Laboratories that run gas chromatography on vapours need a clear 20 mL headspace vial for single use. The user fills it through the mouth, crimps on a cap with a rubber septum, and puts it in a sampler. The sampler heats it, then draws gas through the septum with a needle. Samples are in water, ethanol, methanol, acetone or DMSO, and nothing may leach into them.

In use the vial is held by a rack, a heated well or a hand. On a level bench it need only balance. It comes out of a hot well into room air. Before use it may be rinsed and drained upside down, baked dry, or autoclaved open at 121 °C.

We need 5 million a year, at a factory cost of no more than €0.12 each.

| Need | Target or limit |
|---|---|
| Contents | 15 mL of liquid with at least 5 mL of gas above it |
| Overall height, fixed by the sampler | 75 to 76 mm |
| Rack and well holes | 23.2 to 24 mm across |
| Mouth, standard "crimp 20 neck" | Flange 20 ±0.2 mm across, 3.6 ±0.2 mm high; neck 16.5 mm at most; bore 12.6 ±0.2 mm |
| Crimp cap | 20.1 to 20.4 mm inside, 7.5 mm deep, skirt 0.2 mm thick |
| Septum | 20 mm across, 3 mm thick, squeezed 0.6 mm |
| Room for crimper and gripper jaws | At least 5 mm high under the flange, from 17.5 mm diameter outwards |
| Crimping force | 580 N at the plunger |
| Pressure, sealed | 3 bar working; must not break before a plain cap tears, at about 10 bar |
| Temperature, open or dry | -40 to 200 °C |
| Empty mass | 16 g at most |

The designer's answer:

**What loads a vial that never moves**

Three loads matter here: gas pressure, the crimper and changes of temperature. The pressure has two levels. At 3 bar it lasts for as long as the sample is heated, and glass under lasting tension weakens, so there I want to stay below the customary 7 MPa for borosilicate. At 10 bar it is a single accident, and the cap must give way first. For that I compare with a short-term strength of 35 to 50 MPa.

The contents and the 200 °C bake settle the material. Polypropylene melts at about 165 °C. Soda-lime glass is cheap, but it expands by about 9 ppm/K and gives up sodium to the sample. If a surface is suddenly chilled by 100 K, the stress is EαΔT/(1-ν), about 80 MPa in soda-lime. In borosilicate 3.3 it is 64,000 × 3.3e-6 × 100 / 0.8 = 26 MPa. Fused silica would do better still, but not within €0.12. I take clear borosilicate 3.3.

**A tube between the hole and the volume**

Height is fixed, so diameter sets the capacity. A 23 mm body leaves only 0.1 mm a side in the tightest hole, too little for the tolerance and bow of drawn tube. A 22 mm body with a 1.2 mm wall holds 20.0 mL to the brim, which leaves exactly 5 mL over a full sample and nothing for tolerance. At 22.5 mm I get 20.9 mL and 0.35 mm a side.

The wall is 1.2 mm. Hoop stress at 10 bar is pressure times mean diameter over twice the wall: 1.0 × 21.3 / 2.4 = 8.9 MPa. The wall is not the critical place, though. Where the shape turns, at shoulder and floor, bending adds to the tension. I estimate 19 MPa inside the shoulder and 18 MPa under the floor at 10 bar, so 5.7 MPa at 3 bar. Stretching goes with the inverse of thickness and plate bending with its inverse square, so a 1.0 mm wall would bring that to between 6.8 and 8.2 MPa, with little or nothing in hand under my limit for lasting load. A 1.5 mm wall would weigh about 17 g and take the brim volume below 20 mL.

That also decides between moulding and tube. At 5 million a year moulds would pay for themselves, but a blown wall is uneven. To keep 1.2 mm at its thinnest place, its average must be thicker, and both the mass and the volume leave little room for that. Drawn tube has an even wall, so the body stays exactly as drawn and only the two ends are worked.

**A base that bears pressure and still balances**

A flat base across the whole room is a clamped disc of 10.05 mm radius. At 10 bar its edge would see 0.75 × 1.0 × (10.05/1.2)² = 53 MPa, past the strength of the glass. A hemisphere is strongest but falls over on the bench.

I go between them: a small standing face, a 30° cone and a heel of 6 mm radius that reaches the full diameter 7.1 mm up. The heel also leads the vial into its hole. The middle of the base is raised by 0.3 mm, so the vial rests on a ring, 8.0 to 8.7 mm across, and does not rock on its crown. The inside follows the outside at 1.2 mm, and the tightest corner in the room has a 1.3 mm radius, so nothing lodges there.

**The mouth, from the cap inwards**

The standard gives me the flange, the bore and the largest neck. The rest depends on how the cap closes. Its 7.5 mm depth, less 2.4 mm of squeezed septum and 3.6 mm of bead, leaves 1.5 mm of skirt to fold under.

I slope the underside of the bead by 15°, so the skirt bends through 75° and not 90°. Reckoned round a sharp corner, a skirt 20.5 mm across then ends at about 17.6 mm. With a 15.5 mm neck and a 1.2 mm root radius, the sloping face is still straight at that diameter. With the full 16.5 mm neck the skirt's edge would ride up on the root radius. The smaller neck also has a wall of 1.45 mm, close to the tube's 1.2 mm, which suits annealing.

On top, a 30° bevel cuts the rim down to a flat ring 0.9 mm wide, so the plunger's force squeezes the rubber hardest on a narrow line. The rim's edges are rounded to 0.5 mm by fire-polishing. Grinding would add an operation that the cost aim can't carry, and would leave scratches on the seal. A 0.5 mm lead-in guides the pipette into the bore.

The neck meets the shoulder 9.5 mm below the rim. At 17.5 mm diameter that leaves 6.1 mm under the bead, or 5.9 mm below a folded skirt. A drop of 8 mm would leave 4.6 mm, too little for the jaws. Each further millimetre of neck costs about 0.19 mL, so I stop there. The shoulder slopes at 30° inside and out, so rinse water runs to the bore when the vial is upside down.

The crimper squeezes the finish between rim and bead. If the whole 580 N went down the neck, its 64 mm² would carry 9 MPa in compression, which glass bears easily. The local peak at the bead I estimate at 16 MPa. The cap's pull at 10 bar is smaller, 1.0 MPa over a 16 mm circle, or 200 N.

**From tube to packed vial**

The end of the tube spins in burners. Rollers form shoulder, neck and bead against a plug, which is why the bore is straight and everything is a shape of revolution. A flame parts the tube and closes the base, and a carbon tool rounds it. The rim is fire-polished, then the vial is annealed at about 560 °C, gauged by camera and packed. There are no bought parts in it; cap and septum are separate ware that the user adds after filling.

**Check against the brief**

- Contents: met at filling, with 5.9 mL of gas over 15 mL. In the sampler the hot liquid swells and can take 1 mL or more of that, which may leave less than 5 mL. Whether the 5 mL must also hold hot is still to be asked of the buyer; if so, the fill must drop to about 14 mL, as the height and the holes leave too little room to add.
- Height: met at 75.5 mm, with tooling held to 0.2 mm.
- Holes: met, with 0.35 to 0.75 mm a side.
- Crimp 20 neck: met, with flange 20 × 3.6 mm (to its lower corner before rounding), neck 15.5 mm and bore 12.6 mm.
- Cap and septum: met at nominal size. A bead at its upper limit of 20.2 mm would bind in the smallest 20.1 mm cap, so forming should aim at the lower half of the tolerance. The fold is to be tested: round the bead's 1.2 mm corner radius, and not a sharp edge, the skirt should run in to about 17 mm, just on to the root radius.
- Jaw room: met, 5.9 mm with the cap folded.
- Crimping force: to be tested, as the 16 MPa peak is an estimate.
- Pressure: to be tested at 3 and 10 bar. The wall's 8.9 MPa is worked; the peaks at shoulder and floor are estimates.
- Temperature, hot-to-air transfer and autoclaving: within what the glass bears, as it stays rigid to about 500 °C and air cools it gently. At 20 W/m²K, going from 200 to 20 °C puts at most 4 K across the 1.2 mm wall, or no more than 1 MPa. The finished vial is to be tested.
- Solvents and leaching: borosilicate suits all five liquids; extraction is to be tested.
- Mass: met at 14.5 g. That is light for this capacity, where 15 to 17 g is common, and comes from the slim body and 1.2 mm wall.
- Balance: met on a level bench only. The centre of gravity is about 38.9 mm up and the ring's radius 4.3 mm, so the empty vial tips at about 6°. Standing at 10° would need a ring 13.7 mm across, and bending in a flat floor grows with the square of its width, here about 2.5 times. I keep the small ring and rely on the rack.
- Cost: not costed. Untouched tube for the body, a single piece and a fire-polished rim serve it, but a quote for 5 million a year must show €0.12 or less before release.

One warning goes with the vial: its temperature range is for open or dry glass. Sealed over 15 mL of water at 125 °C, vapour gives 2.3 bar and the trapped air 1.6 bar, so 2.9 bar above the room's. Ethanol may go to 100 °C, methanol to 85 °C, acetone to 80 °C and DMSO to 150 °C. Any sample that could pass 3 bar needs a venting cap, but that opens only at 6 to 8 bar: it guards against bursting and is no leave to run hotter.

design.py (build123d, millimetres) builds the pieces and their assembly, and ends with product, the parts list, where each made piece names the folder of its shop programs. Its other words: order: each copy with the way it comes from, and how far; stands: false if it is held, hung or bolted down; yearly: how many are made in a year; spec: the ratings, loads, sizes and flows of such a product.

FILE: design.py
"""20 mL headspace vial with a bevelled 20 mm crimp finish and a rounded base."""
from math import radians, tan

from build123d import *


GLASS = "borosilicate glass 3.3"

# Body: the tube as drawn
HEIGHT = 75.5
BODY_D = 22.5
WALL = 1.2  # of tube, shoulder and floor

# Base: a round heel that runs in to a standing ring
HEEL_R = 6
BASE_ANGLE = 30
FOOT_D = 10
FOOT_R = 2.5
DIMPLE_D = 7  # keeps the vial from rocking
DIMPLE_H = 0.3
DIMPLE_R = 8

# Shoulder
SHOULDER_DROP = 9.5  # from the rim to the root of the neck
SHOULDER_ANGLE = 30
SHOULDER_R = 3
ROOT_R = 1.2

# Finish: the standard crimp 20 neck, for a 20 mm crimp cap and septum
BEAD_D = 20
BEAD_H = 3.6  # from the rim to the corner that the cap is folded round
BEAD_R = 1.2
NECK_D = 15.5
UNDER_ANGLE = 15
UNDER_R = 1.2
BEVEL_ANGLE = 30
RIM_D = 16  # the septum seals between the bevel and the lead-in
RIM_R = 0.5  # fire-polished
BORE_D = 12.6
LEAD_IN = 0.5


def rise(from_d, to_d, angle):
    """Height of a cone between two diameters."""
    return (to_d - from_d) / 2 * tan(radians(angle))


def inset(angle):
    """How far the inside of a bend in the wall lies short of its outside."""
    return WALL * tan(radians(angle / 2))


room_d = BODY_D - 2 * WALL
heel_z = rise(FOOT_D, BODY_D, BASE_ANGLE)
root_z = HEIGHT - SHOULDER_DROP
shoulder_z = root_z - rise(NECK_D, BODY_D, SHOULDER_ANGLE)
room_z = shoulder_z - inset(90 - SHOULDER_ANGLE)
bead_z = HEIGHT - BEAD_H

# Half section, from the axis up to the rim: r, z and the radius of that corner
OUTSIDE = [
    (0, DIMPLE_H),
    (DIMPLE_D / 5, DIMPLE_H, DIMPLE_R),  # crown of the dimple
    (DIMPLE_D / 2, 0, DIMPLE_R - WALL),  # standing ring
    (FOOT_D / 2, 0, FOOT_R),
    (BODY_D / 2, heel_z, HEEL_R),  # heel
    (BODY_D / 2, shoulder_z, SHOULDER_R),  # shoulder
    (NECK_D / 2, root_z, ROOT_R),  # neck
    (NECK_D / 2, bead_z - rise(NECK_D, BEAD_D, UNDER_ANGLE), UNDER_R),
    (BEAD_D / 2, bead_z, BEAD_R),  # bead
    (BEAD_D / 2, HEIGHT - rise(RIM_D, BEAD_D, BEVEL_ANGLE), BEAD_R),
    (RIM_D / 2, HEIGHT, RIM_R),  # sealing rim
]
INSIDE = [
    (0, WALL + DIMPLE_H),
    (DIMPLE_D / 5, WALL + DIMPLE_H, DIMPLE_R),  # floor
    (DIMPLE_D / 2, WALL, DIMPLE_R - WALL),
    (FOOT_D / 2 - inset(BASE_ANGLE), WALL, FOOT_R - WALL),
    (room_d / 2, heel_z + inset(90 - BASE_ANGLE), HEEL_R - WALL),  # heel
    (room_d / 2, room_z, SHOULDER_R - WALL),  # shoulder
    (BORE_D / 2, room_z + rise(BORE_D, room_d, SHOULDER_ANGLE), ROOT_R + WALL),  # bore
    (BORE_D / 2, HEIGHT - LEAD_IN, RIM_R),  # lead-in
    (BORE_D / 2 + LEAD_IN, HEIGHT, RIM_R),
]


def make_vial():
    corners = OUTSIDE + INSIDE[::-1]
    with BuildPart() as vial:
        with BuildSketch(Plane.XZ) as section:
            Polygon(*[corner[:2] for corner in corners], align=None)
            for r, z, radius in corners[1:-1]:
                fillet(section.vertices().sort_by_distance((r, z, 0))[0], radius)
        revolve(axis=Axis.Z)
    return vial.part


if __name__ == "__main__":
    assembly = Compound(children=[
        Location((0, 0, 0)) * make_vial(),  # Vial-1
    ])

WEIGHT = 0.14  # N, empty
FILLED = 0.26  # N, with 10 mL of water, cap and septum
MOST_BAR = 10  # a plain cap tears here, before the glass breaks

# Closure: a 20 mm aluminium crimp cap with a 0.2 skirt, and its septum
CAP_DEPTH = 7.5
SEPTUM_H = 3
SQUEEZE = 0.6  # of the septum at the rim, less on the bevel
SEAL = 150  # N at that squeeze, with a modulus of 8 MPa
FOLD_START = 100  # N more to bend the skirt, which yields at 130 MPa, friction included
FOLD_END = 430  # N more when its edge has shrunk from 20.5 to 17.6 across, under the bead
DECAP = 300  # N to open that fold again

lay_on = CAP_DEPTH - SEPTUM_H
skirt = lay_on + SQUEEZE - BEAD_H  # what hangs below the bead and is folded under it
crimp_stroke = round(SQUEEZE + skirt, 1)
crimp_force = SEAL + FOLD_END
on_wall = [0, -BODY_D / 2, 2 * HEIGHT / 3]
on_rim = [0, 0, HEIGHT]

product = {
    "name": "20 mL glass crimp headspace vial",
    "yearly": 5000000,
    "pieces": {"Vial": {"folder": "vial", "material": GLASS, "finish": "clear"}},
    "order": [{"put": ["Vial-1"]}],
    "stands": False,  # it balances on a level bench but tips at 6 degrees: in use a rack, a heated well or a hand holds it
    "spec": {
        "size": [BODY_D, BODY_D, HEIGHT],
        "grams": 14.5,
        "mates": [["Vial-1", "crimp 20 neck"]],
        "wetted": ["Vial-1"],
        "meets": ["water", "ethanol", "methanol", "acetone", "DMSO", "autoclave"],
        "range_c": [-40, 200],  # of the glass, open or dry; sealed over a liquid, sealed_c holds
        "bar": MOST_BAR,
        "working_bar": 3,
        # Hottest use when crimped over 15 mL or less: vapour and trapped air stay within working_bar, and DMSO doesn't decompose
        "sealed_c": {"water": 125, "ethanol": 100, "methanol": 85, "acetone": 80, "DMSO": 150},
        "relief": "venting crimp 20 cap that opens at 6 to 8 bar, for any sample that could pass working_bar",
        "loads": [
            {"in": "Vial-1", "bar": MOST_BAR},
            # The crimper presses all round the rim and takes hold under the bead; here its whole force at one point
            {"on": "Vial-1", "newtons": crimp_force, "way": [0, 0, -1], "at": [RIM_D / 2, 0, HEIGHT]},
        ],
        # Cap, septum, needle and rack are separate ware; crimp and decap give travel and force at the tool's plunger, not at its handles
        "acts": [
            {"act": "lift", "mate": "bench", "from": 0, "to": 50, "grip": "Vial-1", "at": on_wall,
             "by": ["weight"], "curve": [[0, 0], [1, WEIGHT], [50, WEIGHT]], "source": "worked"},
            {"act": "set in rack", "mate": "headspace vial rack", "from": 0, "to": 30, "grip": "Vial-1", "at": on_wall,
             "by": ["weight"], "curve": [[0, -WEIGHT], [29, -WEIGHT], [30, 0]], "source": "worked"},
            {"act": "lay cap and septum on", "mate": "crimp 20 cap", "from": 0, "to": lay_on, "at": on_rim, "hold": "Vial-1",
             "by": ["loose skirt sliding over the bead"], "curve": [[0, 0], [lay_on - 0.1, 0.02], [lay_on, 0.5]], "source": "guessed"},
            {"act": "crimp", "mate": "crimp 20 cap", "from": 0, "to": crimp_stroke, "at": on_rim, "hold": "Vial-1",
             "by": ["septum squeezed on the rim", "skirt folded under the bead"],
             "curve": [[0, 0], [SQUEEZE / 2, 60], [SQUEEZE, SEAL], [SQUEEZE + 0.1, SEAL + FOLD_START], [crimp_stroke, crimp_force]],
             "source": "worked"},
            {"act": "tube from hole", "mate": "headspace vial rack", "from": 0, "to": 30, "grip": "Vial-1", "at": on_wall,
             "by": ["weight"], "curve": [[0, 0], [1, FILLED], [30, FILLED]], "source": "worked"},
            {"act": "pierce septum", "mate": "sampling needle", "from": 0, "to": 25, "at": on_rim, "hold": "Vial-1",
             "by": ["needle in the septum"], "curve": [[0, 0], [3, 8], [4, 2], [25, 2]], "source": "guessed"},
            {"act": "decap", "mate": "crimp 20 cap", "from": 0, "to": 5, "at": on_rim, "hold": "Vial-1",
             "by": ["skirt unfolding over the bead"], "curve": [[0, 0], [1, DECAP], [2.5, 10], [5, 0]], "source": "guessed"},
        ],
    },
}
